We automate small machining shops, and three customers are waiting for their first unit.
We need a mobile machine-tending robot: a driverless battery vehicle that carries a six-axis industrial arm.

1. It carries two aluminium blanks, each 225 × 160 × 30 mm and about 3 kg. Each has four 27.5 mm recesses, 5 mm deep, on a 120 mm square underneath.
2. The arm handles 20 kg, gripper included, on an ISO 9409-1-50-4-M6 flange. Its wrist reaches at least 1.5 m from the arm's vertical axis.
3. With the arm folded, the robot covers no more than 2.0 × 1.15 m of floor. It weighs at most 1,200 kg.
4. It travels at 0.8 m/s or more, turns on the spot, and keeps its grip over dips of 8 mm.
5. It works six hours on a charge at an average of 1.5 kW. The machines have no spare power or air for it.
6. People walk past and there are no fences. Stop functions meet PL d to ISO 13849-1.
7. It must neither tip nor slide when it stops at full reach on a coolant-wet floor (friction 0.5).
8. The wrist works inside the machines, in coolant and chips: IP67.
9. We do the service. Every arm motor and reducer must be replaceable singly.
10. We expect 40 a year. Building one should cost no more than €85,000, and all tooling together no more than €50,000.
11. The maker is a special-machine builder with two fitters and one 500 kg crane for this job.

# The design

**What the brief loads**

1. *Worst case: a stop at full stretch, sideways.* I assume a 20 kg load centred 50 mm beyond the flange. Estimated masses are 26 kg for the upper arm, 22 kg for the elbow and 21 kg for forearm and wrist. A hard stop then puts an estimated 3.4 kN m into the floor, with waist and shoulder held to 1,700 N m by the controller.

**Standing still on a narrow base**

2. *Four jacks carry the robot while the arm works.* On castors that trail inward, the tipping line can lie only 325 − 38 = 287 mm from the middle. Ballast would have to bring the robot to 3,400 / (0.287 × 9.81) = 1,208 kg, over the limit. The jacks stand 390 mm out, so two feet go light at 986 × 9.81 × 0.39 = 3.8 kN m.
3. *The jacks lift 15 mm.* The drive wheels droop 10 mm, which leaves 5 mm of air. In a stop toward a corner the opposite foot goes light, and that corner's foot takes about 3,400 × √(1/1.0² + 1/0.78²) = 5.5 kN, against 6 kN. A stop on the brakes alone (check 7) could make that 5.5 × 4.5 / 3.4 = 7.3 kN, too much for these jacks: wider beams must bring it down, or stronger jacks carry it.
4. *Ribbed rubber feet resist slewing.* At friction 0.5 they hold 9.7 kN × 0.5 × 0.634 m = 3.1 kN m. The waist brake can put in 16 × 140 = 2.2 kN m.

**Where the arm stands**

5. *The arm's foot lies under the deck, at 430 mm.* On the 680 mm deck the shoulder would rise from 930 to 1,180 mm and lift the heaviest castings with it. Sunk, the arm still folds over the 1,230 mm cabinet, which holds battery and controls at the other end.
6. *A 30 mm plate on 20 mm ribs carries the foot.* The ribs stand on an 8 mm floor plate over 80 × 60 × 5 tube. Four M16 screws and two pins hold the arm, so it can be lifted off whole.

**Driving over chips and dips**

7. *Two driven wheels and four castors turn it on the spot.* Mecanum wheels would also move it sideways, but their small rollers suffer from chips and cost more.
8. *Each drive is sprung.* Four springs, compressed 36 mm at 17.8 N/mm, give 640 N each. In an 8 mm dip they still press with 4 × 498 N = 2.0 kN. Moving off at 0.5 m/s² with 3% rolling drag needs about 49 N m a wheel; each drive gives 85.

**An arm that can be repaired piece by piece**

9. *We build the arm round bought motors and reducers.* A complete bought arm saves design work, but ties service to its supplier. Here each drive sits on its own pilot and screws.
10. *The links are 630 and 866 mm.* With the 190 mm shoulder offset and 165 mm elbow rise, reach is 190 + 630 + √(866² + 165²) = 1,702 mm.
11. *Base and turret are iron, the links beyond them aluminium.* An iron upper arm with the same walls would add about 23 kg, or 23 × 0.33 × 9.81 = 74 N m at the shoulder.

| Axis | Needs, N m | Has, N m |
|---|---|---|
| Waist | about 142 kg m² × 6 rad/s² = 852 | 980, reducer |
| Shoulder | (26×0.33 + 22×0.68 + 21×1.2 + 20×1.67) × 9.81 = 806 | 9.55 × 141 × 0.85 = 1,145 |
| Elbow | (22×0.05 + 21×0.57 + 20×1.04) × 9.81 = 332 | 490, reducer |
| Roll | load also 80 mm off axis: 20 × 9.81 × 0.18 = 35 | 75 |
| Bend | 35, likewise | 63, reducer |
| Turn | load 80 mm off axis: 16 | 25, reducer |

12. *Cycloidal reducers take the first four axes, strain wave units the last two.* The first four need stiffness under shock; the wrist needs little length and mass. The roll bearing carries (20×0.91 + 21×0.45) × 9.81 = 271 N m of tilt against 690. The suppliers must confirm the tilt ratings of the other five axes' bearings.
13. *Waist and roll motors sit beside their axes.* Spur gears of 22:84 and 22:38 teeth leave both reducers hollow for cables.

**Keeping coolant out**

14. *The wrist's room runs through the forearm to the elbow cover.* Gaskets with steel limiters close the covers, and a V-ring closes the bend joint. The forearm is an 8 mm wall tube, milled to 6 mm under the valve group.
15. *The deck closes round the turret with a rubber collar.* Doors shut on hollow gaskets.

**People, power and parts**

16. *Two laser scanners at opposite corners watch the floor.* Bumpers, stop buttons and a PL e safety controller back them up. The arm has torque only with the feet down; the wheels run only with the feet up and the gripper parked.
17. *A 48 V, 250 Ah battery feeds vehicle and arm.* The work takes 1.5 × 6 = 9.0 kWh, or 9.0 / 0.9 = 10.0 if the inverter loses a tenth. The battery holds 12.0; one of 200 Ah, with 9.6, would fall short. It slides in under the shelf's rail with 8 mm to spare. A small compressor supplies the gripper.
18. *Two acetal nests carry the blanks.* Their 26 mm pin heads leave 0.75 mm a side in the recesses. A camera beside the gripper corrects docking error.
19. *Cables go up through the middle.* Ten rise through the waist tube; six of them follow the upper arm and twist on the elbow axis. The tool's bus cable and hose hang outside in bights, where they are easy to change. That limits roll and turn to half a turn each way.

**Making 40 a year within €50,000 of tools**

- Arm housings: sand cast, with draft and mostly 3 mm of stock on machined faces. Eight designs need patterns; dies would not pay back.
- Pilots: milled, or jig ground where they are wide and in iron.
- Frame: sawn tube and cut plate, welded. The arm plate is faced after welding.
- Skins and doors: laser-cut sheet, bent or rolled where needed, powder coated. No press tools.
- Gears: hobbed, case hardened and ground.
- Tubes, pivot and flange: turned.
- Elbow cover: printed in PA12, which saves a mould.
- Nests: milled acetal. Arm gaskets and finger pads: laser-cut rubber or sponge.
- Bought: motors, reducers, bearings, seals, wheel drives, castors, jacks, battery, gripper and controls.

**Assembly and service**

1. Weld and coat the body; hang the doors.
2. Fit the sprung drives, wheels, castors, jacks and scanners from below.
3. Fit the floor units, slide in the battery from the far side, then fit shelf and controllers.
4. Build, wire, grease and leak-test the arm on a stand.
5. Crane it on whole: about 260 kg, within the 500 kg crane.
6. Slide in the deck from one side and its insert from the other; glue on the collar.
7. Add top, nests, side panel and skirts, then test.

The side panel and the skirt below it come off to change the battery. Each arm joint has zero marks for resetting after a motor change.

**Check against the brief**

1. Two blanks: met, two nests.
2. 20 kg: the drives can hold it, by the table, but only the waist's row counts acceleration. For the other five axes that has to be worked out against the peak torques of motors and reducers, and at the shoulder against the controller's 1,700 N m. All bearings but the roll axis's to be confirmed. Flange: met. Reach: met, 1,702 mm.
3. Floor area: met, 1,790 × 1,013 mm over bumpers and docking sensor. Mass: specified 986 kg; the pieces add up to an estimated 1,056 kg. Both are under the limit. The estimate leaves 144 kg for the jacks' beams (7); to be weighed.
4. Speed: met, 460°/s on a 250 mm wheel is 1.0 m/s. Turning on the spot: met. Dips: met, 10 mm of travel.
5. Six hours: to be tested. With the inverter at 90% efficiency, 12.0 − 10.0 = 2.0 kWh are left over. Ageing may take only that sixth, so the supplier must say after how many charges the battery is due for changing. On-board power and air: met.
6. PL d: to be calculated for each stop function from its parts' failure rates and diagnostics, and to be tested over the whole stop chain. People walking past: not shown to be safe yet; the scanners' fields must be set from the arm's reach, people's walking speed and the stopping times of arm and vehicle.
7. Tipping: not met. 3.4 against 3.8 kN m is a thin margin, bought with slower arm moves, and a stop on the brakes alone can load it more: 16 × 141 = 2,256 N m at the shoulder could bring 3.4 × 2,256 / 1,700 = 4.5 kN m to the floor. The jacks must sit on beams that slide out sideways before the arm gets torque, and in again before the wheels get theirs. Their reach and the load on each jack have to be worked out from the brakes' highest torque; they cost mass and floor space at the machine. Slid out, they hide floor from the two scanners, so more scanners must watch it. The beams don't help over the low end: feet 500 mm out hold 986 × 9.81 × 0.5 = 4.8 kN m there, barely more than 4.5, which must be checked too. Sliding: to be tested wet, since the slewing sum leaves out the arm's side force.
8. IP67: to be tested.
9. Single replacement: met.
10. Cost and tooling: not costed. Before release, prices for parts and labour must be added up against €85,000, and those for the eight patterns and all fixtures against €50,000. Sand castings, cut sheet, the printed cover and shared motor sizes serve them.
11. Crane: met for the arm, 260 of 500 kg; the welded body, raised to fit the drives and let down with drives, castors and jacks on, has yet to be weighed. Two fitters: to be tested; they have about 2 × 1,700 / 40 = 85 hours for each robot.

One more weak spot: near the end of the elbow's range the wrist can meet the turret. They touch about 7° before the stop, so the controller bars the last 10°; the 3° between keep them 630 × sin 3° = 33 mm apart.

The model that follows still has fixed jacks and two scanners. The sliding beams and the added scanners hold up its release.

design.py (build123d, millimetres) builds the pieces and their assembly, and ends with product, the parts list, where each made piece names the folder of its shop programs. Its other words: bodies: what moves as one, the first standing still; joins: how the copies of a body hold; joints: a tree, each at 0 in the pose drawn; stops: copies that meet at the end of a range; couples: gears, screws, belts and cables; rolls: how it runs on the floor; springs: their two ends; cables: drawn only; order: each copy with the way it comes from, and how far; show: about six seconds of the product at work; along: threaded on before the wire is fixed; yearly: how many are made in a year; spec: the ratings, loads, sizes and flows of such a product; turn: leaves its place by turning; drives: what moves each axis; tools: tool points with their payload; tolerances: datums, sizes and fits that matter, by piece. Part 1 of 8:

FILE: design.py
"""Mobile machine-tending robot: a 20 kg six-axis arm sunk into the deck of a stepped, battery-driven vehicle."""

import math
from bisect import bisect
from functools import cache
from itertools import accumulate
from typing import NamedTuple

from build123d import *


# ---------------------------------------------------------------- axes
WAIST_X, FOOT_Z = 280, 430  # the arm's foot lies under the deck
SHOULDER_X, SHOULDER_Z = -190, 500  # the arm faces -x
UPPER_ARM, ELBOW_RISE, FOREARM, FLANGE_Z = 630, 165, 866, 110
WAIST_POSE, SHOULDER_POSE, ELBOW_POSE, BEND_POSE = 4, 37, -23, -104
WAIST_RANGE, SHOULDER_RANGE, ELBOW_RANGE = (-170, 170), (-155, 95), (-95, 170)
ROLL_RANGE, BEND_RANGE, TURN_RANGE = (-185, 185), (-135, 135), (-400, 400)

# ---------------------------------------------------------------- vehicle body
LENGTH, WIDTH, CORNER, SKIN, PLATE = 1700, 920, 110, 2, 3
DECK_Z, TOP_Z, STEP_X, SILL_Z = 680, 1230, -130, 345
END_X, SIDE_Y = LENGTH / 2, WIDTH / 2
DOOR_X, DOOR_TOP, HATCH_X, HATCH_TOP, END_DOOR_Y, GAP = (-676, -175), 1214, (-127, 372), 664, 268, 4
DOOR_HINGES, HATCH_HINGES, END_HINGES = (472, 800, 1128), (412, 585), (450, 610)
LOCK_IN, LOCK_PLAY, DOOR_LOCK_Z, HATCH_LOCK_Z, DOOR_OPEN = 38, 0.8, 710, 470, 163
SKIRT_Z, SKIRT_X, SKIRT_LOW, SKIRT_LIP = 186, 600, 140, 20  # the side skirts end above the scanners' plane
BUMPER_Z, BUMPER_H, BUMPER_DEEP = 210, 40, 45
GRIP_X, GRIP_Z, GRIP_HOLE, DOOR_SEAL = (-500, 102), 305, (52, 20), (488, 13, 2)
FRAME_GASKET, GASKET_SQUEEZE = (8, 14), 1.6  # a hollow section round each opening of the frame, and how far the shut leaf presses it
DECK_HOLE, COLLAR_D = 312, 340
INSERT_X, INSERT_Y, SEAM, DECK_STRIP = (104, 476), -24, 0.5, (40, 390, 6)  # behind the turret and over the stop pin the deck has an insert; its seams get sealant
PAN_X, PAN_Z, PAN_W, PAN_H, PAN_TILT, PAN_DEEP = -425, 1045, 380, 240, 11, 36
SCREEN, BUTTON_X, BUTTON_Z, BUTTON_HOLE = (280, 205), 164, 62, 22.5
TRAY_X, TRAY, TRAY_T = -514, (372, 730, 20), 1.5
NEST_X, NEST_Y, NEST, NEST_PINS, NEST_SCREWS = -497, 202, (280, 285, 30), 120, 105
NEST_CORNER, NEST_CHAMFER, REST_PIN_D, REST_PIN_DEEP, REST_PIN_LONG, REST_PIN_HEAD = 14, 2, 12, 14, 12, (26, 8)
BLANK, BLANK_RECESS = (225, 160, 30), 5
LAMP_X = -785

# ---------------------------------------------------------------- chassis and frame
CASTOR_H, CASTOR_X, CASTOR_Y, CASTOR_D, CASTOR_LEAD, CASTOR_PLATE = 170, 670, 325, 125, 38, 12
RAIL_W, RAIL_H, RAIL_WALL, RAIL_END = 60, 80, 5, 740
RAIL_Z, RAIL_Y = CASTOR_H + CASTOR_PLATE, SIDE_Y - SKIN - RAIL_W / 2
CROSS_X = (-710, -470, -230, 230, 470, 710)
FLOOR_T = 8
FLOOR_Z = RAIL_Z + RAIL_H + FLOOR_T
TUBE, TUBE_WALL = 40, 5  # a wall takes one diameter of M5 thread
POST_Y, END_POST_X, END_POST_Y = SIDE_Y - SKIN - TUBE / 2, END_X - SKIN - TUBE / 2, 291
BAY = 528  # from post to post
MID_POST_X = STEP_X - SKIN - TUBE / 2
DOOR_POST_X, HATCH_POST_X = MID_POST_X - BAY, MID_POST_X + BAY
BAY_SCREWS, CROSS_SCREWS, SHORT_RAIL, DECK_SCREW_X, DECK_CROSS_X = 174, 222, 340, 670, 520
SHELF_Z, SHELF_T = 640, 6
ARM_PLATE, ARM_PLATE_T, ARM_PLATE_CORNER, ARM_PLATE_HOLE, RIB_T, RIB_Y = 420, 30, 20, 50, 20, 130
SCANNER_X, SCANNER_Y = 800, 410  # 28 behind the bumper's skin, and outside all that stands in their plane
JACK_X, JACK_Y, JACK_CLEAR, JACK_STROKE = 500, 390, 35, 50
JACK_PAD = (100, 5)
VEHICLE_TORQUE = 1700  # N m, to which the controller holds waist and shoulder on this vehicle: 3.4 kN m at the floor with the arm over the side
TOW_LUG, TOW_HOLE, TOW_X = (150, 70), 30, 800
BATTERY_SIZE, BATTERY_X, BATTERY_EAR_T = (460, 620, 310), -416, 5  # midway between the posts, and 8 under the shelf's rail
RUNNER_LONG, RUNNER_W, RUNNER_T, RUNNER_LIP, RUNNER_PLAY, SLEEVE_D = 700, 40, 12, (6, 20), 2, 14  # lip: width and height

# ---------------------------------------------------------------- running gear
WHEEL_D, WHEEL_W, WHEEL_Y = 250, 70, 335
SEAT_Y, SEAT_T, SEAT_HOLE = 276, 15, 136
GUIDE_X, GUIDE_Y, GUIDE_D, GUIDE_TOP_D, TRAVEL = 157, (310, 370), 20, 24, 10
GUIDE_PLAY, GUIDE_SPIGOT = 0.15, (16, 7)
SEAT_BLOCK, BLOCK_DROP = (50, 116, 100), 60  # a bush at each end of each bore takes the wheel's torque, the lower one well under the axle
BUSH_OD, BUSH_LONG, BUSH_RIM = 24, 30, 3
SPRING_OD, SPRING_WIRE, SPRING_COILS, SPRING_FREE = 36, 5, 12, 130  # 640 N each: 2.8 kN on a wheel scrubs the castors round, and they keep 46% of the weight
BLOCK_Z = WHEEL_D / 2 - BLOCK_DROP
SPRING_Z = BLOCK_Z + SEAT_BLOCK[2] + BUSH_RIM
SPRING_FITTED = FLOOR_Z - FLOOR_T - SPRING_Z
GUIDE_LOW = BLOCK_Z - BUSH_RIM - TRAVEL

# ---------------------------------------------------------------- arm: machined faces along each axis
FOOT, FOOT_T, FOOT_LUG, FOOT_BOLTS, FOOT_PIN, BASE_TOP, BASE_PORT_X, BASE_PORT_Z = 400, 24, 60, 340, 12, 194, -180, 92
TURRET_Z, TURRET_D, WAIST_PAD_Z, WAIST_GEAR_Z, WAIST_CEILING = 248, 300, 342, 290, 316
WAIST_GEARS, ROLL_GEARS = (2, 22, 84), (1.5, 22, 38)  # module, teeth of pinion and wheel
BACKLASH = 0.08
WAIST_OFFSET, ROLL_OFFSET = (g[0] * (g[1] + g[2]) / 2 for g in (WAIST_GEARS, ROLL_GEARS))
WAIST_TUBE_D, ROLL_TUBE_D = 55, 22
CABLE_SEAL_D, CABLE_SEAL_Z = 62, 338  # a slit rubber insert in the turret's floor shuts the waist tube against drip and chips
WAIST_CABLES = {"waist": (13, 10, -11), "waist encoder": (9, -3, -16), "shoulder": (10, -13, -9), "shoulder encoder": (6, 0, -3), "elbow": (9, 14, 8), "elbow encoder": (6, -15, 3),
                "roll": (8, 5, 15), "bend": (7, -5, 15), "turn": (7, -12, 11), "tool": (6, 3, 6)}  # diameter, and place in tube and seal
TUBE_SEAT_Z, TUBE_RING = 184, (73, 2.5)  # the O-ring lies on a step of the waist tube's flange, squeezed to 2 by the reducer
# grease goes in on each reducer's motor side, through the openings at its three cranks, and out behind its output
WAIST_CRANKS, SHOULDER_CRANKS, ELBOW_CRANKS = (114, 10), (64, 10), (44, 6)  # circle and size of the openings
GREASE_TRACK, GREASE_WAY_D, GREASE_OUT_Z, GREASE_OUT_R, GREASE_OUT_ANGLE = (12, 3), 8, 176, 114, 280  # in the base: a ring under the openings, and a way out toward the hatch
BARREL_R, SHOULDER_PAD_Y, SHOULDER_SEAT_Y, SHOULDER_RIM_Y = 128, -62, 10, 45
ARM_NEAR_Y, ARM_PARTING_Y, HUB_FACE_Y, HUB_FLOOR_Y, HEAD_FLOOR_Y, HUB_CAP_Y, HEAD_CAP_Y = 82, 122, 48, 87, 114, 161, 154
HUB_CAP_D, HEAD_CAP_D, CAP_T = 180, 134, 3
ELBOW_PAD_Y, ELBOW_SEAT_Y, ELBOW_RIM_Y, ELBOW_R = -60, 52, 80, 68
ROLL_SEAT_X, ROLL_MOTOR_X, ELBOW_BACK_X = -115, -67, 5
ROOT_X, ROOT_FLOOR, TUBE_X, NECK_X = -147, 14, -275, 275  # NECK_X: from the wrist centre
FOREARM_D, FOREARM_BORE, FOREARM_FLANGE, FOREARM_FLANGE_T, FOREARM_PILOT, FOREARM_FLAT = 72, 56, 100, 10, 74, 34
FOREARM_CIRCLE, ROLL_SEAL = 88, (35, 7)
FOREARM_LONG = FOREARM - NECK_X + TUBE_X
WRIST_R, WRIST_BACK_R, WRIST_Y, FORK_Y, FORK_X, BELT_SPAN = 64, 60, 62, 46, 105, 150
COVER_H, COVER_WALL, COVER_STOCK = 30, 5, 2
GASKET, COVER_GAP, LIMITER_D = 2, 1.6, 7  # a steel ring round each screw stops the squeeze at 20%
BACK_GASKET, BACK_GAP = 3, 2  # closed-cell NBR sponge, soft enough for the printed elbow cover to squeeze it between its screws
BELT_PITCH, BELT_W, PULLEY_TEETH, PULLEY_Y = 5, 10, 30, -73
TILT_W, TILT_Y, TILT_BACK, TILT_FRONT, TURN_MOTOR_Z, TURN_SEAT_Z = 96, 44, -66, 50, 47, 62
BEARING = (50, 65, 7)
BEND_SEAL_D, BEND_SEAL_H, BEND_SEAL_BODY, BEND_SEAL_W = 65, 5, 5.5, 7  # V-ring V-65A: its shaft, its height, the width of its body and its fitted width
PIVOT_SEAT_D, PIVOT_CIRCLE, PIVOT_D = 78, 87, 98  # the V-ring goes in through the pivot's seat
OUTLET_Y, OUTLET_Z, OUTLET_D, LEAD_SLOT = 33, (9, 19), 7.4, (10, 16, 4.5)  # the turn motor's lead leaves backward along the motor's flat, and goes into the tilting body ahead of it
COIL_R, COIL_Y, COIL_TURNS, COIL_STEP = (35, 45), (84, 76), 2, 45  # under the far cover it lies in a free spiral, which the bend axis winds up by 0.75 of a turn
FORK_PEG, FORK_PEG_AT, SCALLOP, SCALLOP_ANGLES = (16, 12), Pos(86, FORK_Y, 12), (9, 7), range(75, 286, 15)  # diameter and height
TOOL_D, TOOL_CIRCLE, TOOL_PILOT, TOOL_PIN, TOOL_PIN_DEEP = 63, 50, 31.5, 6, 8  # ISO 9409-1-50-4-M6
GRIPPER_PLATE, GRIPPER_H, JAW_Y, JAW_STROKE, FINGER = (220, 90, 14), 52, 85, 20, (200, 70, 10)
PLATE_CORNER, PLATE_PILOT_H, PLATE_PIN_HOLE, FINGER_PAD = 12, 4, 6.1, (188, 26, 2)
WAIST_STOP_R, POST_TOP, STOP_PIN_D, STOP_PIN_LONG, WAIST_PIN_OUT, BUFFER_D, BUFFER_H = 175, 186, 25, 90, 38, 33, 22  # an overrun bends the pin, which takes up the arm's 600 J
DOG_T, DOG_R, DOG_ANGLE, DOG_NOSE, DOG_REACH = 20, (112, 154), 32, 25, 190
SHOULDER_STOP_R, ELBOW_STOP_R, STOP_Y, STOP_PAD = 150, 108, 66, (32, 22, 12)
ARM_LUG_W, ARM_LUG_Y, LUG_T, LUG_Y = 44, 55, 40, 78  # cast lugs: the upper arm's, and the two that it meets at each end
CAMERA_X, CAMERA_PLATE_X, CAMERA_BRACKET_T = -140, -84, 5  # the camera looks past the end of a gripped blank
MARK_D, MARK_DEEP = 4, 4  # zero marks: a hole on each side of a joint; at zero a gauge's two pins go into both
LOOM_BUSH_D, LOOM_BUSH_LONG, LOOM_BOSS_Y = 44, 12, 80
LOOM_BUSH_SEAT, NIPPLE_SEAT = LOOM_BUSH_D + 7, 14  # spot faces
STOCK, DRAFT, LEAD = 3, 2, 0.5  # on machined faces of castings; degrees; lead-in chamfer
BORED_UP_TO, GRIND = 100, 0.1  # wider pilots in the iron castings are jig ground; stock a side
EDGE_BREAK = 0.3  # on the cut edges of skins, doors, tray and plates, and the rims of milled faces
TOOLING_HOLE = 6.6  # for the screws that hold a casting on the machine
SLIP, PRESS = 0.04, 0.03  # a spigot is this much under its seat, a pressed pin or shaft this much over its hole
CLOSE = 0.02  # the h7 pilots of motors and reducers, and dowels, have this much play
RING_PRESS = 0.05  # a pressed bush or bearing ring
IN_LINE, GEAR_ZONE, PIN_ZONE = 0.03, 0.1, 0.1  # position zones: a motor's pilot in line with its reducer, one at a gear's centre distance, the pin holes of foot and upper arm

# rows of the lofted bodies: place along the link, two sides, near and far face, fullness, parting
TURRET_NECK = [(290, -112, 112, -66, 66, 4, 0), (345, -205, 190, -92, 90, 4, 0), (385, -238, 132, -90, 74, 4, 0), (430, -255, 62, -72, 56, 4.5, 0),
               (485, -262, -4, -56, 46, 6, 0), (545, -252, -46, -48, 41, 7, 0), (606, -222, -124, -45, 38, 7, 0)]
TURRET_SCOOP, SCOOP_FLOOR = (168, 158, 40), 336
TURRET_CHAMBER = {Plane.XZ: [(-156, 338, 10), (-194, 374, 14), (-122, 400, 60), (-68, 456, 60), (-68, 600), (60, 600), (60, 338)],
                  Plane.YZ: [(-66, 338, 8), (-66, 385, 40), (-42, 435, 80), (-22, 600), (16, 600), (30, 420, 60), (32, 372, 12), (60, 346, 4), (60, 338, 3)]}  # from the side and from the front
TURRET_BOWL = [(296, 26, 186, -76, 76, 2.4, 0), (326, -10, 200, -90, 90, 3.4, 0), (356, -30, 204, -94, 94, 4.5, 0), (416, -30, 206, -94, 94, 4.5, 0)]
BOWL_RIM = [(230, 354), (110, 358, 160), (-50, 414), (-50, 520), (230, 520)]
ARM_ROWS = [(z, -half, half, ARM_NEAR_Y, far, 7, ARM_PARTING_Y) for z, half, far in
            [(-120, 120, 160), (8, 120, 160), (90, 108, 160), (210, 88, 158), (340, 76, 155), (470, 74, 152), (580, 85, 152), (UPPER_ARM - 8, 88, 152), (UPPER_ARM + 88, 88, 152)]]
ARM_WALL = 12
ELBOW_ROWS = [(-20, -78, 70, -46, 46, 4, 0), (30, -128, 62, -66, 54, 4, 0), (70, -138, 30, -72, 54, 4.5, 0), (115, -126, 8, -62, 53, 5, 0), (165, -117, 0, -52, 50, 5, 0)]
ELBOW_CHAMBER = [(-76, 18, 6), (-56, 50, 20), (-30, 70, 6), (-30, 100), (-64, 100), (-64, 84), (-120, 86, 10), (-122, 58, 30), (-106, 34, 30)]
ELBOW_ROOM_D, MOTOR_ROOM, BACK_FLANGE = 100, (68, 70, 11), (90, 89)  # behind the roll tube; round the roll motor; width and drop of the cover's land

# ---------------------------------------------------------------- standard parts
PITCH = {3: 0.5, 4: 0.7, 5: 0.8, 6: 1, 8: 1.25, 10: 1.5, 12: 1.75, 16: 2}
TAP_DRILL = {3: 2.5, 4: 3.3, 5: 4.2, 6: 5, 8: 6.8, 10: 8.5, 12: 10.2, 16: 14}
CLEAR = {3: 3.4, 4: 4.5, 5: 5.5, 6: 6.6, 8: 9, 10: 11, 12: 13.5, 16: 17.5}  # ISO 273
HEAD = {3: 5.5, 4: 7, 5: 8.5, 6: 10, 8: 13, 10: 16, 12: 18, 16: 24}  # ISO 4762
SOCKET = {3: 2.5, 4: 3, 5: 4, 6: 5, 8: 6, 10: 8, 12: 10, 16: 14}
WASHER = {8: (8.4, 16, 1.6), 10: (10.5, 20, 2), 12: (13, 24, 2.5)}  # ISO 7089, 300 HV
LARGE_WASHER = (10.5, 28, 4)  # DIN 6340
HUB_DOWEL, LINK_DOWEL = (8, 20), (6, 16)  # diamond pins; the round half is pressed in
FOOT_PIN_LONG, DIAMOND_D, DIAMOND_LAND = 40, 11.94, 2.4
POWER_HOUSING, SIGNAL_HOUSING, HOUSING_W, HOUSING_CUT_W, HOOD_H = (140, 108), (93, 60), 43, 35, 100  # sizes 24 B and 10 B: length of flange and of cut-out
CLIP_D, CLIP_W, CLIP_LONG, CLIP_Z, CLIP_HOLE_X = 28, 15, 40, 17, 24  # cable holder on the elbow
KEY = {14: (5, 2.3), 19: (6, 2.8), 22: (6, 2.8)}  # DIN 6885: width, depth in the hub
KEY_UNDER, KEYWAY_OVER, FLANK_PLACE = 0.02, 0.06, 0.03  # its sliding fit, a key h9 in a keyway D10, and how far a flank may stray

HERE, FLIP = Location(), Rot(180, 0, 0)
TO_X, FROM_X, TO_Y, FROM_Y = Rot(0, 90, 0), Rot(0, -90, 0), Rot(-90, 0, 0), Rot(90, 0, 0)  # turn z to +x, -x, +y, -y
LOW = (Align.CENTER, Align.CENTER, Align.MIN)
UPRIGHT = Plane((0, 0, 0), x_dir=(0, 0, 1), z_dir=(0, 1, 0))
TAPER = math.tan(math.radians(DRAFT))


def ring(d, count, start=0):
    return around(d, [start + 360 * k / count for k in range(count)])


def around(d, angles):
    return [Rot(0, 0, a) * Pos(d / 2, 0, 0) for a in angles]


def spots(xs, ys, z=0):
    return [Pos(x, y, z) for x in xs for y in ys]


def both(v):
    return (-v, v)


class Screws(NamedTuple):
    """A pattern of screws. Each place lies on the face of the tapped piece, with z toward the head; grip is what the screw clamps."""
    d: int
    length: int
    grip: float
    places: list
    kind: str = "ISO4762"
    locked: bool = True  # by thread lock; not under a lock nut, nor in plastics

    def at(self, *frames):
        return self._replace(places=[f * p for f in frames for p in self.places])

    def seen_from(self, frame):
        return self.at(frame.inverse())

    @property
    def thread(self):
        return math.ceil(self.length - self.grip + 1.5 * PITCH[self.d])

    @property
    def drilled(self):
        return math.ceil(self.thread + 2 * PITCH[self.d])

    @property
    def name(self):
        return f"{dict(ISO4762='Cap', ISO7380='Button')[self.kind]} screw M{self.d}x{self.length}{', thread lock' if self.locked else ''}"


def buttons(length, grip, places):
    return Screws(5, length, grip, places, "ISO7380")


def bolts(grip, places):
    """Button screws that pass through a sheet into lock nuts."""
    return Screws(5, 16, grip, places, "ISO7380", locked=False)


class Seat(NamedTuple):
    """A face or bore that is milled down the z of its frame, from top to floor. size: a diameter, or (length, width, corner radius); mouth: where a fit has its lead-in."""
    at: Location
    size: float | tuple
    floor: float
    top: float
    mouth: float | None = None


class Servo(NamedTuple):
    """An AC servo motor with brake and absolute encoder; the flange's face is z = 0 and the shaft points to +z."""
    flange: int
    flange_t: int
    pilot: int
    circle: int
    screw: int
    screw_long: int
    shaft: int
    shaft_long: int
    long: int

    @property
    def screws(self):
        return Screws(self.screw, self.screw_long, self.flange_t, ring(self.circle, 4, 45)).at(FLIP)


class Reducer(NamedTuple):
    """A reducer with its output bearing. The case's flange starts at z = 0; the motor is at -z, the output's face at z = face."""
    flange: int
    flange_t: int
    spigot: int
    back: int
    front: int
    output: int
    face: int
    input: int
    bore: int
    input_z: tuple


SERVO_130 = Servo(130, 12, 110, 145, 8, 25, 22, 55, 176)
SERVO_100 = Servo(100, 10, 95, 115, 8, 25, 19, 45, 142)
SERVO_60 = Servo(60, 7, 50, 70, 4, 12, 14, 24, 120)
SERVO_60_SHORT = SERVO_60._replace(long=100, screw_long=14)
WHEEL_SERVO = SERVO_100._replace(shaft_long=58, long=180)  # built into the wheel drive; its shaft ends as the sun wheel, inside the planet carrier
WAIST_GEAR = Reducer(280, 24, 220, 12, 22, 190, 58, 96, 62, (TURRET_Z - WAIST_GEAR_Z, 40))
SHOULDER_GEAR = Reducer(220, 24, 180, 16, 22, 150, 56, 40, 0, (-62, 30))
ELBOW_GEAR = Reducer(160, 20, 126, 10, 22, 104, 50, 32, 0, (-103, 26))
ROLL_GEAR = Reducer(136, 25, 110, 8, 8, 100, 40, 50, 24, (-25, 12))
BEND_GEAR = Reducer(100, 7, 82, 0, 14, 66, 27, 14, 0, (-17, 10))  # strain wave, size 25
TURN_GEAR = Reducer(82, 10, 56, 4, 18, 52, 34, 22, 0, (-9, 16))  # strain wave, size 20
RATIO = dict(waist=36.75, shoulder=141, elbow=121, roll=43, bend=80, turn=50, wheel=30)

# ---------------------------------------------------------------- frames of the links
BASE = Pos(WAIST_X, 0, FOOT_Z)
TURRET = BASE * Rot(0, 0, WAIST_POSE)
SHOULDER = Pos(SHOULDER_X, 0, SHOULDER_Z)
ARM = TURRET * SHOULDER * Rot(0, SHOULDER_POSE, 0)
ARM_HEAD = Pos(0, 0, UPPER_ARM)
ELBOW = ARM * ARM_HEAD * Rot(0, ELBOW_POSE, 0)
ROLL = Pos(0, 0, ELBOW_RISE) * FROM_X  # z runs along the forearm
WRIST = ELBOW * Pos(-FOREARM, 0, ELBOW_RISE)
HAND = WRIST * Rot(0, BEND_POSE - 90, 0)  # z runs toward the tool

# where the reducers and motors sit, each in the frame of the link that carries it
WAIST_GEAR_AT = Pos(0, 0, TURRET_Z) * FLIP
WAIST_MOTOR_AT = Pos(WAIST_OFFSET, 0, WAIST_PAD_Z) * FLIP
SHOULDER_GEAR_AT = SHOULDER * TO_Y * Pos(0, 0, SHOULDER_SEAT_Y)
SHOULDER_MOTOR_AT = SHOULDER * TO_Y * Pos(0, 0, SHOULDER_PAD_Y)
ELBOW_GEAR_AT = TO_Y * Pos(0, 0, ELBOW_SEAT_Y)
ELBOW_MOTOR_AT = TO_Y * Pos(0, 0, ELBOW_PAD_Y) * Rot(0, 0, 180)
ROLL_GEAR_AT = ROLL * Pos(0, 0, -ROLL_SEAT_X)
ROLL_MOTOR_AT = ROLL * Pos(-ROLL_OFFSET, 0, -ROLL_MOTOR_X)
BEND_GEAR_AT = TO_Y * Pos(0, 0, -WRIST_Y - BEND_GEAR.flange_t)
BEND_MOTOR_AT = Pos(BELT_SPAN, -WRIST_Y, 0) * FROM_Y
TURN_GEAR_AT = Pos(0, 0, TURN_SEAT_Z)
TURN_MOTOR_AT = Pos(0, 0, TURN_MOTOR_Z)
WRIST_SIDES = (FROM_Y * Pos(0, 0, WRIST_Y), TO_Y * Pos(0, 0, WRIST_Y))
BASE_PORT = Pos(BASE_PORT_X, 0, BASE_PORT_Z) * FROM_X
ELBOW_BACK = Pos(ELBOW_BACK_X, 0, ELBOW_RISE) * Location(Plane.YZ)
FOREARM_AT = WRIST.inverse() * ELBOW * ROLL * Pos(0, 0, -TUBE_X)
ROOT_AT = WRIST.inverse() * ELBOW * ROLL
VALVES_AT = Pos(NECK_X + FOREARM_LONG / 2, 0, FOREARM_FLAT)
GRIPPER_AT = Pos(0, 0, FLANGE_Z + GRIPPER_PLATE[2])
CAMERA_BRACKET_AT = GRIPPER_AT * Pos(CAMERA_PLATE_X, 0, 0)
CAMERA_AT = GRIPPER_AT * Pos(CAMERA_X, 0, CAMERA_BRACKET_T)

# ---------------------------------------------------------------- screws of the arm
FOOT_SCREWS = Screws(16, 50, FOOT_T, spots(both(FOOT_BOLTS / 2), both(FOOT_BOLTS / 2)))
FOOT_PINS = spots([0], both(FOOT_BOLTS / 2 + 12))
FOOT_TOOLING = spots(both(110), both(FOOT_BOLTS / 2 + 12))
PORT_SCREWS = Screws(5, 12, 4, spots(both(40), both(78)))
WAIST_OUT = Screws(12, 90, WAIST_GEAR.face + WAIST_GEAR.back, ring(150, 9, 20)).at(Pos(0, 0, WAIST_GEAR.face) * FLIP)
WAIST_CASE = Screws(10, 45, 26, around(260, [s * a for s in both(1) for a in range(55, 131, 15)])).at(FLIP)
WAIST_STOP = Screws(12, 40, DOG_T, around(260, [157.5 + 15 * k for k in range(4)])).at(Pos(0, 0, WAIST_GEAR.flange_t))
WAIST_WHEEL = Screws(5, 25, 16, ring(79, 6, 30))
SHAFT_SHOULDERS = {SERVO_130: (28, 6.5), SERVO_60: (17, 4.5)}  # diameter, and height over the flange
PINION_WASHER, END_WASHER, PINION_PROUD = (8.4, 28, 4), (5.3, 20, 2.5), 0.5  # each pinion stands past its shaft, so that the end screw clamps it to the shoulder
PINION_SCREW = Screws(8, 20, PINION_WASHER[2] + PINION_PROUD, [Pos(0, 0, SERVO_130.shaft_long)])
END_SCREW = Screws(5, 12, END_WASHER[2] + PINION_PROUD, [Pos(0, 0, SERVO_60.shaft_long)])
SHOULDER_CIRCLE, ELBOW_CIRCLE = 116, 78
SHOULDER_CASE = Screws(10, 40, SHOULDER_GEAR.flange_t, ring(200, 12, 15))
SHOULDER_OUT = Screws(12, 40, HUB_FLOOR_Y - SHOULDER_SEAT_Y - SHOULDER_GEAR.face + WASHER[12][2], ring(SHOULDER_CIRCLE, 12, 15)).at(Pos(0, 0, SHOULDER_GEAR.face))
ELBOW_CASE = Screws(8, 35, ELBOW_GEAR.flange_t, ring(144, 12, 26))  # two of them straddle the corner of the notch under the elbow cover
ELBOW_OUT = Screws(10, 25, HEAD_FLOOR_Y - ELBOW_SEAT_Y - ELBOW_GEAR.face + WASHER[10][2], ring(ELBOW_CIRCLE, 9)).at(Pos(0, 0, ELBOW_GEAR.face))
SHOULDER_DOWEL, ELBOW_DOWEL, ROLL_DOWEL = Pos(66, 0, SHOULDER_GEAR.face), Rot(0, 0, 20) * Pos(45, 0, ELBOW_GEAR.face), Pos(41, 0, ROLL_GEAR.face)
HUB_CAP_SCREWS = buttons(10, CAP_T, ring(HUB_CAP_D - 16, 4, 45))
HEAD_CAP_SCREWS = buttons(10, CAP_T, ring(HEAD_CAP_D - 16, 4, 45))
ROLL_CASE = Screws(5, 35, ROLL_GEAR.flange_t, ring(123, 16, 11.25))  # their heads show in the seam
ROLL_OUT = Screws(8, 30, ROOT_FLOOR + WASHER[8][2], ring(50, 8, 22.5)).at(Pos(0, 0, ROLL_GEAR.face))
ROLL_WHEEL = Screws(4, 14, 7.5, ring(40, 4, 45))
BACK_T, GUARD_T, BACK_CIRCLE = 4, 2, 118
BACK_SCREWS = Screws(4, 14, BACK_T + BACK_GAP, around(BACK_CIRCLE, (-38, -12, 38, 90, 142)) + spots(both(38), [-81]))
GUARD_SCREWS = Screws(4, 16, BACK_SCREWS.grip + GUARD_T, around(BACK_CIRCLE, (192, 218)))  # these two of the cover's screws also hold the loom guard
BACK_HOLES = BACK_SCREWS._replace(places=BACK_SCREWS.places + GUARD_SCREWS.places)
FOREARM_SCREWS = Screws(5, 20, FOREARM_FLANGE_T, ring(FOREARM_CIRCLE, 12, 15))
FOREARM_DOWEL = Pos(FOREARM_CIRCLE / 2, 0)
BRACKET_SCREWS = Screws(5, 8, 2, spots(both(122), [0]))
BEND_CASE = Screws(4, 14, BEND_GEAR.flange_t, ring(91, 8, 22.5)).at(Pos(0, 0, BEND_GEAR.flange_t) * FLIP)
BEND_OUT = Screws(6, 14, 5, ring(42, 6, 30)).at(Pos(0, 0, BEND_GEAR.face))
BEND_PLATE_SCREWS = Screws(4, 14, 5, spots(both(41), both(16)))
PIVOT_SCREWS = Screws(4, 14, 5, ring(PIVOT_CIRCLE, 6, 30))
COVER_SCREWS = Screws(4, 35, COVER_H + COVER_GAP - 5, [Pos(x, y) for x, half in ((-40, 40), (72, 54), (166, 50)) for y in both(half)])
TURN_CASE = Screws(4, 35, TURN_SEAT_Z + TURN_GEAR.flange_t - TURN_MOTOR_Z, around(73, [a + b for a in range(0, 360, 90) for b in both(14)])).at(Pos(0, 0, TURN_MOTOR_Z - TURN_SEAT_Z))
TURN_OUT = Screws(4, 14, 7, ring(41, 8, 22.5)).at(Pos(0, 0, TURN_GEAR.face))
TOOL_SCREWS = Screws(6, 14, 7, ring(TOOL_CIRCLE, 4, 45))
GRIPPER_SCREWS = Screws(6, 20, 10, spots(both(52), both(30)))
CAMERA_SCREWS = Screws(4, 8, 3, spots([0], both(35)))
CAMERA_BRACKET_SCREWS = Screws(4, 14, CAMERA_BRACKET_T, CAMERA_SCREWS.places)
FINGER_SCREWS = Screws(6, 20, FINGER[2], spots(both(22), [0]))
JAW_FACE = GRIPPER_AT * Pos(0, JAW_Y, GRIPPER_H - 14) * TO_Y

# valve group on the forearm: size, and place on the bracket
VALVE_UNITS = {"Valve island": ((112, 52, 44), Pos(-52, 0, 2)), "Pressure switch": ((34, 52, 40), Pos(30, 0, 2)), "Tool regulator": ((40, 52, 30), Pos(82, 0, 2)),
               "Tool I/O box": ((116, 24, 26), Pos(-18, -48, -30) * FROM_Y)}

# ---------------------------------------------------------------- equipment in the vehicle: size and place
ON_FLOOR = {"Inverter": ((220, 300, 240), Pos(680, 0, FLOOR_Z)), "Compressor": ((200, 110, 150), Pos(665, 290, FLOOR_Z)),
            "Air receiver": ((280, 90, 130), Pos(335, 310, FLOOR_Z)), "Power box": ((280, 110, 130), Pos(340, -320, FLOOR_Z)),
            "Converter": ((110, 190, 55), Pos(-10, -70, FLOOR_Z)), "Jack controller": ((130, 90, 45), Pos(0, 115, FLOOR_Z)),
            "Earth bar": ((90, 32, 14), Pos(600, -340, FLOOR_Z)), "Wake diode": ((80, 50, 40), Pos(-750, 40, FLOOR_Z))}
BATTERY_AT = Pos(BATTERY_X, 0, FLOOR_Z + RUNNER_T)
BATTERY_SOCKETS = [Pos(x, -BATTERY_SIZE[1] / 2 - 14, z) * FROM_Y for x, z in ((136, 200), (136, 240), (66, 240))]  # plus, minus, data
WHEEL_DRIVER, WHEEL_DRIVERS_AT = (160, 100, 50), spots([10], both(320), FLOOR_Z)
ON_SHELF = {"Arm controller": ((420, 480, 300), Pos(-416, 120, SHELF_Z + SHELF_T)), "Industrial PC": ((220, 150, 70), Pos(-520, -270, SHELF_Z + SHELF_T)),
            "Safety controller": ((160, 110, 90), Pos(-300, -270, SHELF_Z + SHELF_T))}
EAR, EAR_T = 18, 3
BOARD, BOARD_T, BOARD_CORNER, BOARD_HOLES, STANDOFF_H, BOARD_AT = (120, 80), 1.6, 2, spots((-55, 0, 55), both(35)), 10, Pos(-416, -408, SHELF_Z + SHELF_T)
BOARD_TERMINALS = [Pos(*p, 10) for p in ((28, -33), (-28, -33), (-28, 33), (28, 33))]  # supply, computer, charge relay, compressor relay
GROMMET_HOLE = 50
FLOOR_WAYS = spots([-10], both(215)) + [Pos(780, -200), Pos(-780, 200)]
POSTS = {"Inverter": 4, "Power box": 14, "Earth bar": 3, "Converter": 4, "Wake diode": 2, "Wheel driver": 6, "Jack controller": 7, "Arm controller": 7, "Industrial PC": 15, "Safety controller": 14,
         "Valve island": 6, "Pressure switch": 2, "Tool regulator": 2, "Tool I/O box": 6}  # plugs and shrouded terminals, in one or two rows on top


def ear_screws(size, small=False):
    """The screws in the ears of a cased unit: two for a short one, else four."""
    long, wide, _ = size
    places = spots(both(long / 2 - 14) if long > 60 else [0], both(wide / 2 + (6 if small else EAR / 2)))
    if small:
        return Screws(4, 12, EAR_T, places, locked=False)
    return Screws(6, 10, EAR_T, places)


RUNNER_X, BATTERY_EAR_Y = BATTERY_SIZE[0] / 2 - 14, BATTERY_SIZE[1] / 2 + EAR / 2
RUNNERS = [Pos(BATTERY_X, 0, FLOOR_Z) * Rot(0, 0, a) * Pos(RUNNER_X, 0) for a in (0, 180)]
RUNNER_SCREWS = Screws(4, 14, 7, spots([0], both(200)))
BATTERY_SCREWS = Screws(8, 25, RUNNER_T + BATTERY_EAR_T, spots([0], both(BATTERY_EAR_Y)))
BATTERY_STOPS = Screws(8, 20, RUNNER_T, spots([8], both(BATTERY_EAR_Y + 16)))
NEAR_STOPS = BATTERY_STOPS._replace(places=[p for p in BATTERY_STOPS.at(*RUNNERS).places if p.position.Y < 0])  # their heads stop the battery over its holes


# ---------------------------------------------------------------- places and screws of the vehicle
NEAR = Pos(0, -SIDE_Y + SKIN, 0) * FROM_Y  # flats of the side sheets: x along the vehicle, y up, z outward
FAR = Pos(0, SIDE_Y, 0) * FROM_Y  # the same way round, so z runs inward
RIGHT_END = Pos(END_X - SKIN, 0, 0) * Location(Plane.YZ)
STEP = Pos(STEP_X - SKIN, 0, 0) * Location(Plane.YZ)
HALF_TURN = (HERE, Rot(0, 0, 180))
OUTSIDE = Pos(0, 0, SKIN)
BAY_X = (DOOR_POST_X + BAY / 2, MID_POST_X + BAY / 2)
BAY_HOLES = [[x + s for s in both(BAY_SCREWS)] for x in BAY_X]
TOP_SCREWS = buttons(10, PLATE, spots(BAY_HOLES[0], both(POST_Y), TOP_Z - PLATE) + spots((-END_POST_X, MID_POST_X), both(CROSS_SCREWS), TOP_Z - PLATE))
DECK_SCREWS = buttons(10, PLATE, spots([*BAY_HOLES[1], DECK_SCREW_X], both(POST_Y), DECK_Z - PLATE) + spots([END_POST_X], both(CROSS_SCREWS), DECK_Z - PLATE))
DECK_STRIPS = spots(INSERT_X, [POST_Y - TUBE / 2 - 3 - DECK_STRIP[1] / 2], DECK_Z - PLATE - DECK_STRIP[2])
STRIP_HOLES = spots(both(DECK_STRIP[0] / 4), [-100])  # one serves on each side
INSERT_SCREWS = buttons(10, PLATE, [strip * hole * Pos(0, 0, DECK_STRIP[2]) for strip, hole in zip(DECK_STRIPS, STRIP_HOLES[::-1])])
SHELF_SCREWS = buttons(12, SHELF_T, spots(BAY_HOLES[0], both(POST_Y), SHELF_Z))
PANEL_DROP = 8  # the panel's screws lie this far under the middle of its rails
PANEL_ROWS = [[z - TUBE / 2 - PANEL_DROP for z in (SHELF_Z, TOP_Z - PLATE)], [SILL_Z + TUBE / 2, DECK_Z - PLATE - TUBE / 2 - PANEL_DROP]]
PANEL_SCREWS = buttons(8, SKIN, [Pos(x, SIDE_Y - SKIN, z) * TO_Y for xs, rows in zip(BAY_HOLES, PANEL_ROWS) for x in xs for z in rows])
SKIRT_AT = NEAR * FROM_X
SIDE_SKIRT_SCREWS = buttons(8, SKIN, [NEAR * p for p in spots((-550, -170, 170, 550), [RAIL_Z + RAIL_H / 2])])
END_SKIRT_SCREWS = buttons(8, SKIN, [Pos(x, s * (SIDE_Y - SKIN), RAIL_Z + RAIL_H / 2) * turn for x in (630, 715) for s, turn in ((-1, FROM_Y), (1, TO_Y))])
CASTORS = spots(both(CASTOR_X), both(CASTOR_Y), CASTOR_H)
CASTOR_SCREWS = Screws(10, 16, 6, spots(both(42), both(44))).at(FLIP)
JACKS = [Pos(x, y, CASTOR_H) * Rot(0, 0, 180 * (y > 0)) for x in both(JACK_X) for y in both(JACK_Y)]  # flanges as the castors'; +y is inward
SCANNER_AT = Pos(SCANNER_X, -SCANNER_Y, CASTOR_H) * Rot(0, 0, 45) * FLIP
SCANNER_SCREWS = Screws(5, 12, 4, spots(both(52), [0]))
AXLE = Pos(0, 0, WHEEL_D / 2) * TO_Y  # z runs outward along the axle
GUIDES = spots(both(GUIDE_X), GUIDE_Y)
GUIDE_TOP_SCREWS = Screws(10, 25, FLOOR_T - GUIDE_SPIGOT[1] + LARGE_WASHER[2], GUIDES).at(Pos(0, 0, FLOOR_Z - FLOOR_T + GUIDE_SPIGOT[1]))
GUIDE_LOW_SCREWS = Screws(10, 25, 8, [p * Pos(0, 0, GUIDE_LOW) * FLIP for p in GUIDES])
BLOCK_SCREWS = Screws(8, 30, SEAT_T, spots(both(15), both(35))).at(Pos(0, SEAT_Y, BLOCK_Z + SEAT_BLOCK[2] / 2) * FROM_Y)
DRIVE_SCREWS = Screws(8, 25, 12, ring(154, 6))
WHEEL_SCREWS = Screws(8, 25, 12, ring(63, 6))  # ISO 9409-1-63 output flange
HINGE_SCREWS = bolts(4, spots([14], both(15)))
HINGE_POST_SCREWS = buttons(12, HINGE_SCREWS.grip + SKIN, HINGE_SCREWS.at(Pos(0, 0, -SKIN)).places)
DOOR_HINGES_AT = [NEAR * Pos(DOOR_X[1] + 1.5, z, SKIN) for z in DOOR_HINGES]  # +x is the fixed leaf's side
HATCH_HINGES_AT = [NEAR * Pos(HATCH_X[0] - 1.5, z, SKIN) * Rot(0, 0, 180) for z in HATCH_HINGES]
END_HINGES_AT = [RIGHT_END * Pos(END_DOOR_Y + GAP / 2, z, SKIN) for z in END_HINGES]
DOOR_LOCK_AT = NEAR * Pos(DOOR_X[0] + LOCK_IN, DOOR_LOCK_Z, SKIN) * Rot(0, 0, 180)  # the tongue points along +x
HATCH_LOCK_AT = NEAR * Pos(HATCH_X[1] - LOCK_IN, HATCH_LOCK_Z, SKIN)
END_LOCK_AT = RIGHT_END * Pos(-END_DOOR_Y + LOCK_IN - 12, HATCH_LOCK_Z, SKIN) * Rot(0, 0, 180)
TONGUE_T, TONGUE_WASHER = 3, (5.3, 15, 1.2)  # ISO 7093: it covers the tongue's square hole
TONGUE_SCREW = buttons(10, TONGUE_T + TONGUE_WASHER[2], [Pos(0, 0, -TUBE - SKIN - LOCK_PLAY) * FLIP])
PAN_AT = NEAR * Pos(PAN_X, PAN_Z, -PAN_DEEP) * Rot(-PAN_TILT, 0, 0)
PAN_BUTTONS = spots(both(BUTTON_X), both(BUTTON_Z), SKIN)
SCREEN_SCREWS = Screws(4, 8, SKIN, [p * FLIP for p in spots(both(SCREEN[0] / 2 - 7), both(SCREEN[1] / 2 - 25), SKIN)], locked=False)
FAR_STOP_AT = Pos(-420, SIDE_Y, 1050) * TO_Y
END_FACE = RIGHT_END * OUTSIDE
END_STOP_AT, BUMPER_AT, WARNING_AT = END_FACE * Pos(-170, 308), END_FACE * Pos(0, BUMPER_Z), END_FACE * Pos(0, 258)
BUMPER_SCREWS = buttons(10, SKIN, [BUMPER_AT * p * FLIP for p in spots((-300, -100, 100, 300), [0])])  # from inside, into its rail
WARNING_SCREWS = bolts(4, spots(both(108), [0]))
CHARGER_AT = Rot(0, 0, 180) * END_FACE * Pos(0, 420)
CHARGER_SCREWS = bolts(4, spots(both(72), both(20)))
MAIN_SWITCH_AT, BRAKE_KEY_AT, SERVICE_SOCKET_AT = (Rot(0, 0, 180) * END_FACE * Pos(*p) for p in ((150, 720), (-10, 600), (-130, 420)))  # on the high end
MAIN_SWITCH, SWITCH_HOLE, SWITCH_PLATE = (190, 150, 80), 30, (88, 4)  # width, height and depth of its body; the handle's plate
SWITCH_SCREWS = buttons(16, SKIN + SWITCH_PLATE[1], spots(both(34), both(34), -SKIN))._replace(locked=False)
SWITCH_POSTS = [Pos(75 - 30 * k, -MAIN_SWITCH[1] / 2 - 14, -65) * FROM_Y for k in range(6)]  # battery minus and plus, charging out, minus and plus out, charging in
PARK_SWITCH_AT, PARK_TAG = Pos(-210, 330, TOP_Z), (26, 18, 10)  # reads a coded tag on the far finger when the arm is folded for travel
SENSOR_AT, REGULATOR_AT = NEAR * Pos(-726, 540, SKIN), STEP * Pos(-310, 870, SKIN)
PAIR_SCREWS = bolts(4, spots([0], both(22)))
NESTS = spots([NEST_X], both(NEST_Y), TOP_Z + TRAY_T)
NEST_FLOOR, WASHER_T, NEST_RING, NEST_RING_SEAT = 15, 1.6, (8, 2), (12.2, 1.5)  # a sealing washer above and an O-ring below keep coolant out of each hole in the tray
NEST_SCREW = Screws(6, 30, TRAY_T + NEST_FLOOR + WASHER_T, spots([-NEST_SCREWS], both(NEST_SCREWS), -TRAY_T), locked=False)
NEST_PIN_SPOTS = spots(both(NEST_PINS / 2), both(NEST_PINS / 2), NEST[2])
REST_PIN_SCREW = Screws(5, 25, 12.5, [Pos(0, 0, -REST_PIN_LONG) * FLIP], locked=False)  # from under the nest
PART_SENSOR_AT = Pos(-640, -36, TOP_Z + TRAY_T)
BOARD_SCREWS = Screws(3, 6, BOARD_T, BOARD_HOLES).at(BOARD_AT * Pos(0, 0, STANDOFF_H))
DECK_WAY, STEP_WAY, GLAND_D = Pos(440, 150), Pos(-390, 760), 12
GRIPS = [NEAR * Pos(x, GRIP_Z, SKIN) for x in GRIP_X]
EARTH_STUDS = {"Short post": Pos(HATCH_POST_X + TUBE / 2, -POST_Y, 320) * TO_X, "Door post": Pos(MID_POST_X, TUBE / 2 - POST_Y, 570) * TO_Y, "End door post": Pos(END_POST_X - TUBE / 2, END_POST_Y, 560) * FROM_X,
               "Tall post": Pos(MID_POST_X, POST_Y - TUBE / 2, 1120) * FROM_Y, "Door": NEAR * Pos(-250, 580) * FLIP, "Hatch": NEAR * Pos(-60, 570) * FLIP,
               "End door": RIGHT_END * Pos(190, 560) * FLIP, "Deck": Pos(740, 350, DECK_Z - PLATE) * FLIP, "Side panel": Pos(-250, SIDE_Y - SKIN, 1120) * FROM_Y,
               "Cabinet top": Pos(-250, 340, TOP_Z - PLATE) * FLIP}  # masked against the coat
EARTH_STUD_H, EARTH_LUG_Z, STRAP_LOW = 16, 13, 420  # the doors' straps hang in loops down to just over the sills


# ================================================================ features
def section(x, y0, y1, z0, z1, n, mid, slope):
    """The outline across X at x: y0 to y1 wide at height mid, z0 to z1 high. n: 2 an ellipse, 3 full, 6 nearly square; (above, below) if they differ. Both halves lean in from mid by slope, the draft."""
    y, half, edges = (y0 + y1) / 2, (y1 - y0) / 2, []
    for high, power in zip((z1 - mid, z0 - mid), n if isinstance(n, tuple) else (n, n)):
        lean = min(slope * abs(high), 0.6 * half)
        turns = [k * math.pi / 400 for k in range(401)]
        rise = [abs(math.sin(t)) ** (2 / power) if 0 < k < 400 else 0 for k, t in enumerate(turns)]
        fine = [Vector(x, y + (half - lean * r) * math.copysign(abs(math.cos(t)) ** (2 / power), math.cos(t)), mid + high * r) for t, r in zip(turns, rise)]
        run = [0, *accumulate((b - a).length for a, b in zip(fine, fine[1:]))]
        spots = [(bisect(run, s := run[-1] * k / 20) - 1, s) for k in range(1, 20)]
        points = [fine[0], *(fine[i] + (fine[i + 1] - fine[i]) * ((s - run[i]) / (run[i + 1] - run[i])) for i, s in spots), fine[-1]]
        ways = [Vector(0, -lean, way * high).normalized() * (run[-1] / 20) for way in (1, -1)]
        edges.append(Edge.make_spline(points, ways, parameters=list(range(21)), scale=False))
    return Wire(edges)


def rounded(s, depth, how):
    """Rows that close the end s over depth: a "dome", a barrel about "y" or "z" (which narrows at its tip, for draft), or "flat" with an edge of that radius."""
    x, y0, y1, z0, z1, n, mid = s
    y, out = (y0 + y1) / 2, []
    for f in (0.12, 0.2, 0.3, 0.4, 0.5, 0.6, 0.7, 0.8, 0.87, 0.93, 0.97, 0.99, 1):
        fy, fz = {"dome": (f, f), "y": (1, f), "z": (f, 1 - (1 - f) ** 4 * 1.3), "flat": (1, 1)}[how]
        edge = abs(depth) * (1 - f) * (how == "flat")
        out.append((x + depth * (1 - math.sqrt(1 - f * f)), y + (y0 - y) * fy + edge, y + (y1 - y) * fy - edge, mid + (z0 - mid) * fz + edge, mid + (z1 - mid) * fz - edge, n, mid))
    return out

def even(rows):
    """Rows at even steps, on curves that pass through the given ones and never overshoot them: a loft through uneven sections bulges."""
    flat = [(*r[:5], *(r[5] if isinstance(r[5], tuple) else (r[5], r[5])), r[6]) for r in rows]
    steps = [math.hypot(b[0] - a[0], max(abs(v - u) for u, v in zip(a[1:5], b[1:5]))) for a, b in zip(flat, flat[1:])]
    rates = [[(v - u) / h for u, v in zip(a, b)] for a, b, h in zip(flat, flat[1:], steps)]
    slopes = [rates[0], *([2 * p * q / (p + q) if p * q > 0 else 0 for p, q in zip(a, b)] for a, b in zip(rates, rates[1:])), rates[-1]]
    out, count = [], min(max(round(sum(steps) / 15), 20), 40)
    for i in range(count):
        s, k = i * sum(steps) / (count - 1), 0
        while k < len(steps) - 1 and s > steps[k]:
            s, k = s - steps[k], k + 1
        t, h = s / steps[k], steps[k]
        r = [(1 + 2 * t) * (1 - t) ** 2 * a + t * (1 - t) ** 2 * h * p + t * t * (3 - 2 * t) * b + t * t * (t - 1) * h * q for a, b, p, q in zip(flat[k], flat[k + 1], slopes[k], slopes[k + 1])]
        out.append((*r[:5], (r[5], r[6]), r[7]))
    return out


def laid(rows, wall, start, end, past):
    rows = [(*r[:5], r[5] if len(r) > 5 else 2.5, r[6] if len(r) > 6 else (r[3] + r[4]) / 2) for r in rows]
    if wall:
        slope = lambda k, i: (rows[min(k + 1, len(rows) - 1)][i] - rows[max(k - 1, 0)][i]) / (rows[min(k + 1, len(rows) - 1)][0] - rows[max(k - 1, 0)][0])
        rows = [(r[0], *(r[i] + wall * math.hypot(1, slope(k, i)) * (1 if i % 2 else -1) for i in range(1, 5)), *r[5:]) for k, r in enumerate(rows)]
    for way, how in ((1, start), (-1, end)):
        first, rest = (rows[0], rows[1:]) if way > 0 else (rows[-1], rows[-2::-1])
        first = (first[0] + way * (wall if how else -past * bool(wall)), *first[1:])
        rows = ((rounded(first, way * max(how[0] - wall, 1), how[1]) if how else [first]) + rest)[::way]
    return even(rows)


def lofted(rows, at, wall=0.0, start=None, end=None):
    """A smooth, drafted solid along the X of a plane, through rows (x, y0, y1, z0, z1, n, mid). start, end: (depth, how) closes that end; with wall: the room inside."""
    rows = laid(rows, wall, start, end, 1)
    near = [(rows[max(k - 1, 0)], rows[min(k + 1, len(rows) - 1)]) for k in range(len(rows))]
    steep = [min(math.hypot(1, max(abs(b[1] - a[1]), abs(b[2] - a[2])) / (b[0] - a[0])), 4) for a, b in near]
    return Solid.make_loft([at * section(*r, 1.5 * TAPER * s) for r, s in zip(rows, steep)])


def spin(profile, at=HERE, mode=Mode.ADD):
    """Revolves a half section of (radius, z) points; a third number rounds that corner."""
    with BuildSketch(Plane(at * FROM_Y)) as half:
        outline(profile)
    revolve(half.sketch, Axis(at), mode=mode)


def outline(points, mode=Mode.ADD):
    """Sketches a polygon of (x, y) corners; a third number rounds that corner."""
    flat = [p[:2] for p in points]
    turn = sum(a[0] * b[1] - a[1] * b[0] for a, b in zip(flat, flat[1:] + flat[:1]))
    face = Face(Wire.make_polygon(flat if turn > 0 else flat[::-1]))
    for x, y, radius in (p for p in points if len(p) == 3):
        face = face.fillet_2d(radius, [face.vertices().sort_by_distance((x, y, 0))[0]])
    add(face, mode=mode)


def round_bar(d, z0, z1, places=(HERE,), mode=Mode.ADD):
    with Locations(*[p * Pos(0, 0, z0) for p in places]):
        Cylinder(d / 2, z1 - z0, align=LOW, mode=mode)


def bore(d, z0, z1, places=(HERE,)):
    round_bar(d, z0, z1, places, Mode.SUBTRACT)


def pad(long, wide, radius, z0, z1, at=HERE, mode=Mode.ADD, taper=0):
    """Extrudes a rectangle with round corners from z0 to z1."""
    with BuildSketch(Plane(at * Pos(0, 0, z0))) as plan:
        RectangleRounded(long, wide, radius) if radius else Rectangle(long, wide)
    extrude(plan.sketch, abs(z1 - z0), dir=Plane(at).z_dir * math.copysign(1, z1 - z0), taper=taper, mode=mode)


def cone(radius, z0, z1, at=HERE, edge=0, mode=Mode.ADD):
    """A drafted boss or core that narrows from z0 toward z1."""
    tip = (radius - TAPER * abs(z1 - z0), z1)
    spin([(0, z0), (radius, z0), (*tip, edge) if edge else tip, (0, z1)], at, mode)


def drafted_end(at, radius):
    """Trims an end that faces up the z of a frame, so that it falls away from the parting, y = 0."""
    with BuildSketch(Plane(at * Location(Plane.YZ))) as roof:
        outline([(0, 0), (radius, -0.6 * TAPER * radius), (radius, 8), (-radius, 8), (-radius, -0.6 * TAPER * radius)])
    extrude(roof.sketch, radius, both=True, mode=Mode.SUBTRACT)


def clear(screws, head=0):
    """Clearance holes; with head, counterbores of that depth."""
    bore(CLEAR[screws.d], -0.01, screws.grip + 0.01, screws.places)
    if head:
        bore(HEAD[screws.d] + 1, screws.grip, screws.grip + head, screws.places)


def tap(screws, through=0):
    """Tapped holes: through a wall of that thickness, or blind with the tap drill running on."""
    if through:
        return bore(screws.d, -through, 0.01, screws.places)
    r = TAP_DRILL[screws.d] / 2
    section = [(0, 0.01), (screws.d / 2, 0.01), (screws.d / 2, -screws.thread), (r, -screws.thread), (r, -screws.drilled), (0, -screws.drilled - r * math.tan(math.radians(20)))]
    hole = Solid.revolve(Face(Wire.make_polygon([(x, 0, z) for x, z in section])), 360, Axis.Z)
    add([hole.moved(p) for p in screws.places], mode=Mode.SUBTRACT)


def mill(seats):
    for at, size, floor, top, mouth in seats:
        if isinstance(size, tuple):
            pad(*size, floor, top, at, Mode.SUBTRACT)
        elif mouth is None:
            bore(size, floor, top, [at])
        else:
            r = size / 2
            spin([(0, floor), (r, floor), (r, mouth - LEAD), (r + LEAD, mouth), (0, mouth)], at, Mode.SUBTRACT)


def track(at, circle, wide, floor, top):
    """A flat ring groove."""
    spin([(circle / 2 + s * wide / 2, z) for s, z in ((-1, floor), (1, floor), (1, top), (-1, top))], at, Mode.SUBTRACT)


def zero_marks(places):
    for at in places:
        spin([(0, 3), (MARK_D / 2, 3), (MARK_D / 2, -MARK_DEEP), (0, -MARK_DEEP - 0.3 * MARK_D)], at, Mode.SUBTRACT)


def dowel_seat(dowel, at):
    """A blind, reamed hole that takes half of a dowel, pressed."""
    d, deep = dowel[0], dowel[1] / 2
    bore(d - PRESS, -deep, 0.01, [at])
    bore(d - 0.3, -deep - 0.7, 0, [at])


def keyway(shaft, z0, z1):
    wide, deep = KEY[shaft]
    pad(shaft / 2 + deep, wide + KEYWAY_OVER, 0, z0, z1, Pos((shaft / 2 + deep) / 2, 0), Mode.SUBTRACT)


def key(shaft, z0, z1):
    wide, deep = KEY[shaft]
    pad(shaft / 2 + deep - 0.3, wide - KEY_UNDER, 0, z0, z1, Pos((shaft / 2 + deep - 0.3) / 2, 0))


def teeth(module, count, z0, z1, backlash=BACKLASH):
    """Extrudes an involute spur gear, 20 degrees, with a tooth on +x."""
    pitch, angle = module * count / 2, math.radians(20)
    base, root, tip = pitch * math.cos(angle), pitch - 1.25 * module, pitch + module
    involute = lambda r: math.tan(a := math.acos(min(base / r, 1))) - a
    half = lambda r: (math.pi * module / 2 - backlash) / (2 * pitch) + involute(pitch) - involute(r)
    radii = [max(base, root) + (tip - max(base, root)) * k / 4 for k in range(5)]
    at = lambda r, a: Vector(r * math.cos(a), r * math.sin(a))
    edges = []
    for a in (2 * math.pi * k / count for k in range(count)):
        rise, fall = [at(r, a - half(r)) for r in radii], [at(r, a + half(r)) for r in radii[::-1]]
        edges += [Edge.make_spline(rise), Edge.make_three_point_arc(rise[-1], at(tip, a), fall[0]), Edge.make_spline(fall)]
        if root < base:
            edges += [Edge.make_line(at(root, a - half(root)), rise[0]), Edge.make_line(fall[-1], at(root, a + half(root)))]
        edges.append(Edge.make_three_point_arc(at(root, a + half(root)), at(root, a + math.pi / count), at(root, a + 2 * math.pi / count - half(root))))
    extrude(Pos(0, 0, z0) * Face(Wire(edges)), z1 - z0, dir=(0, 0, 1))
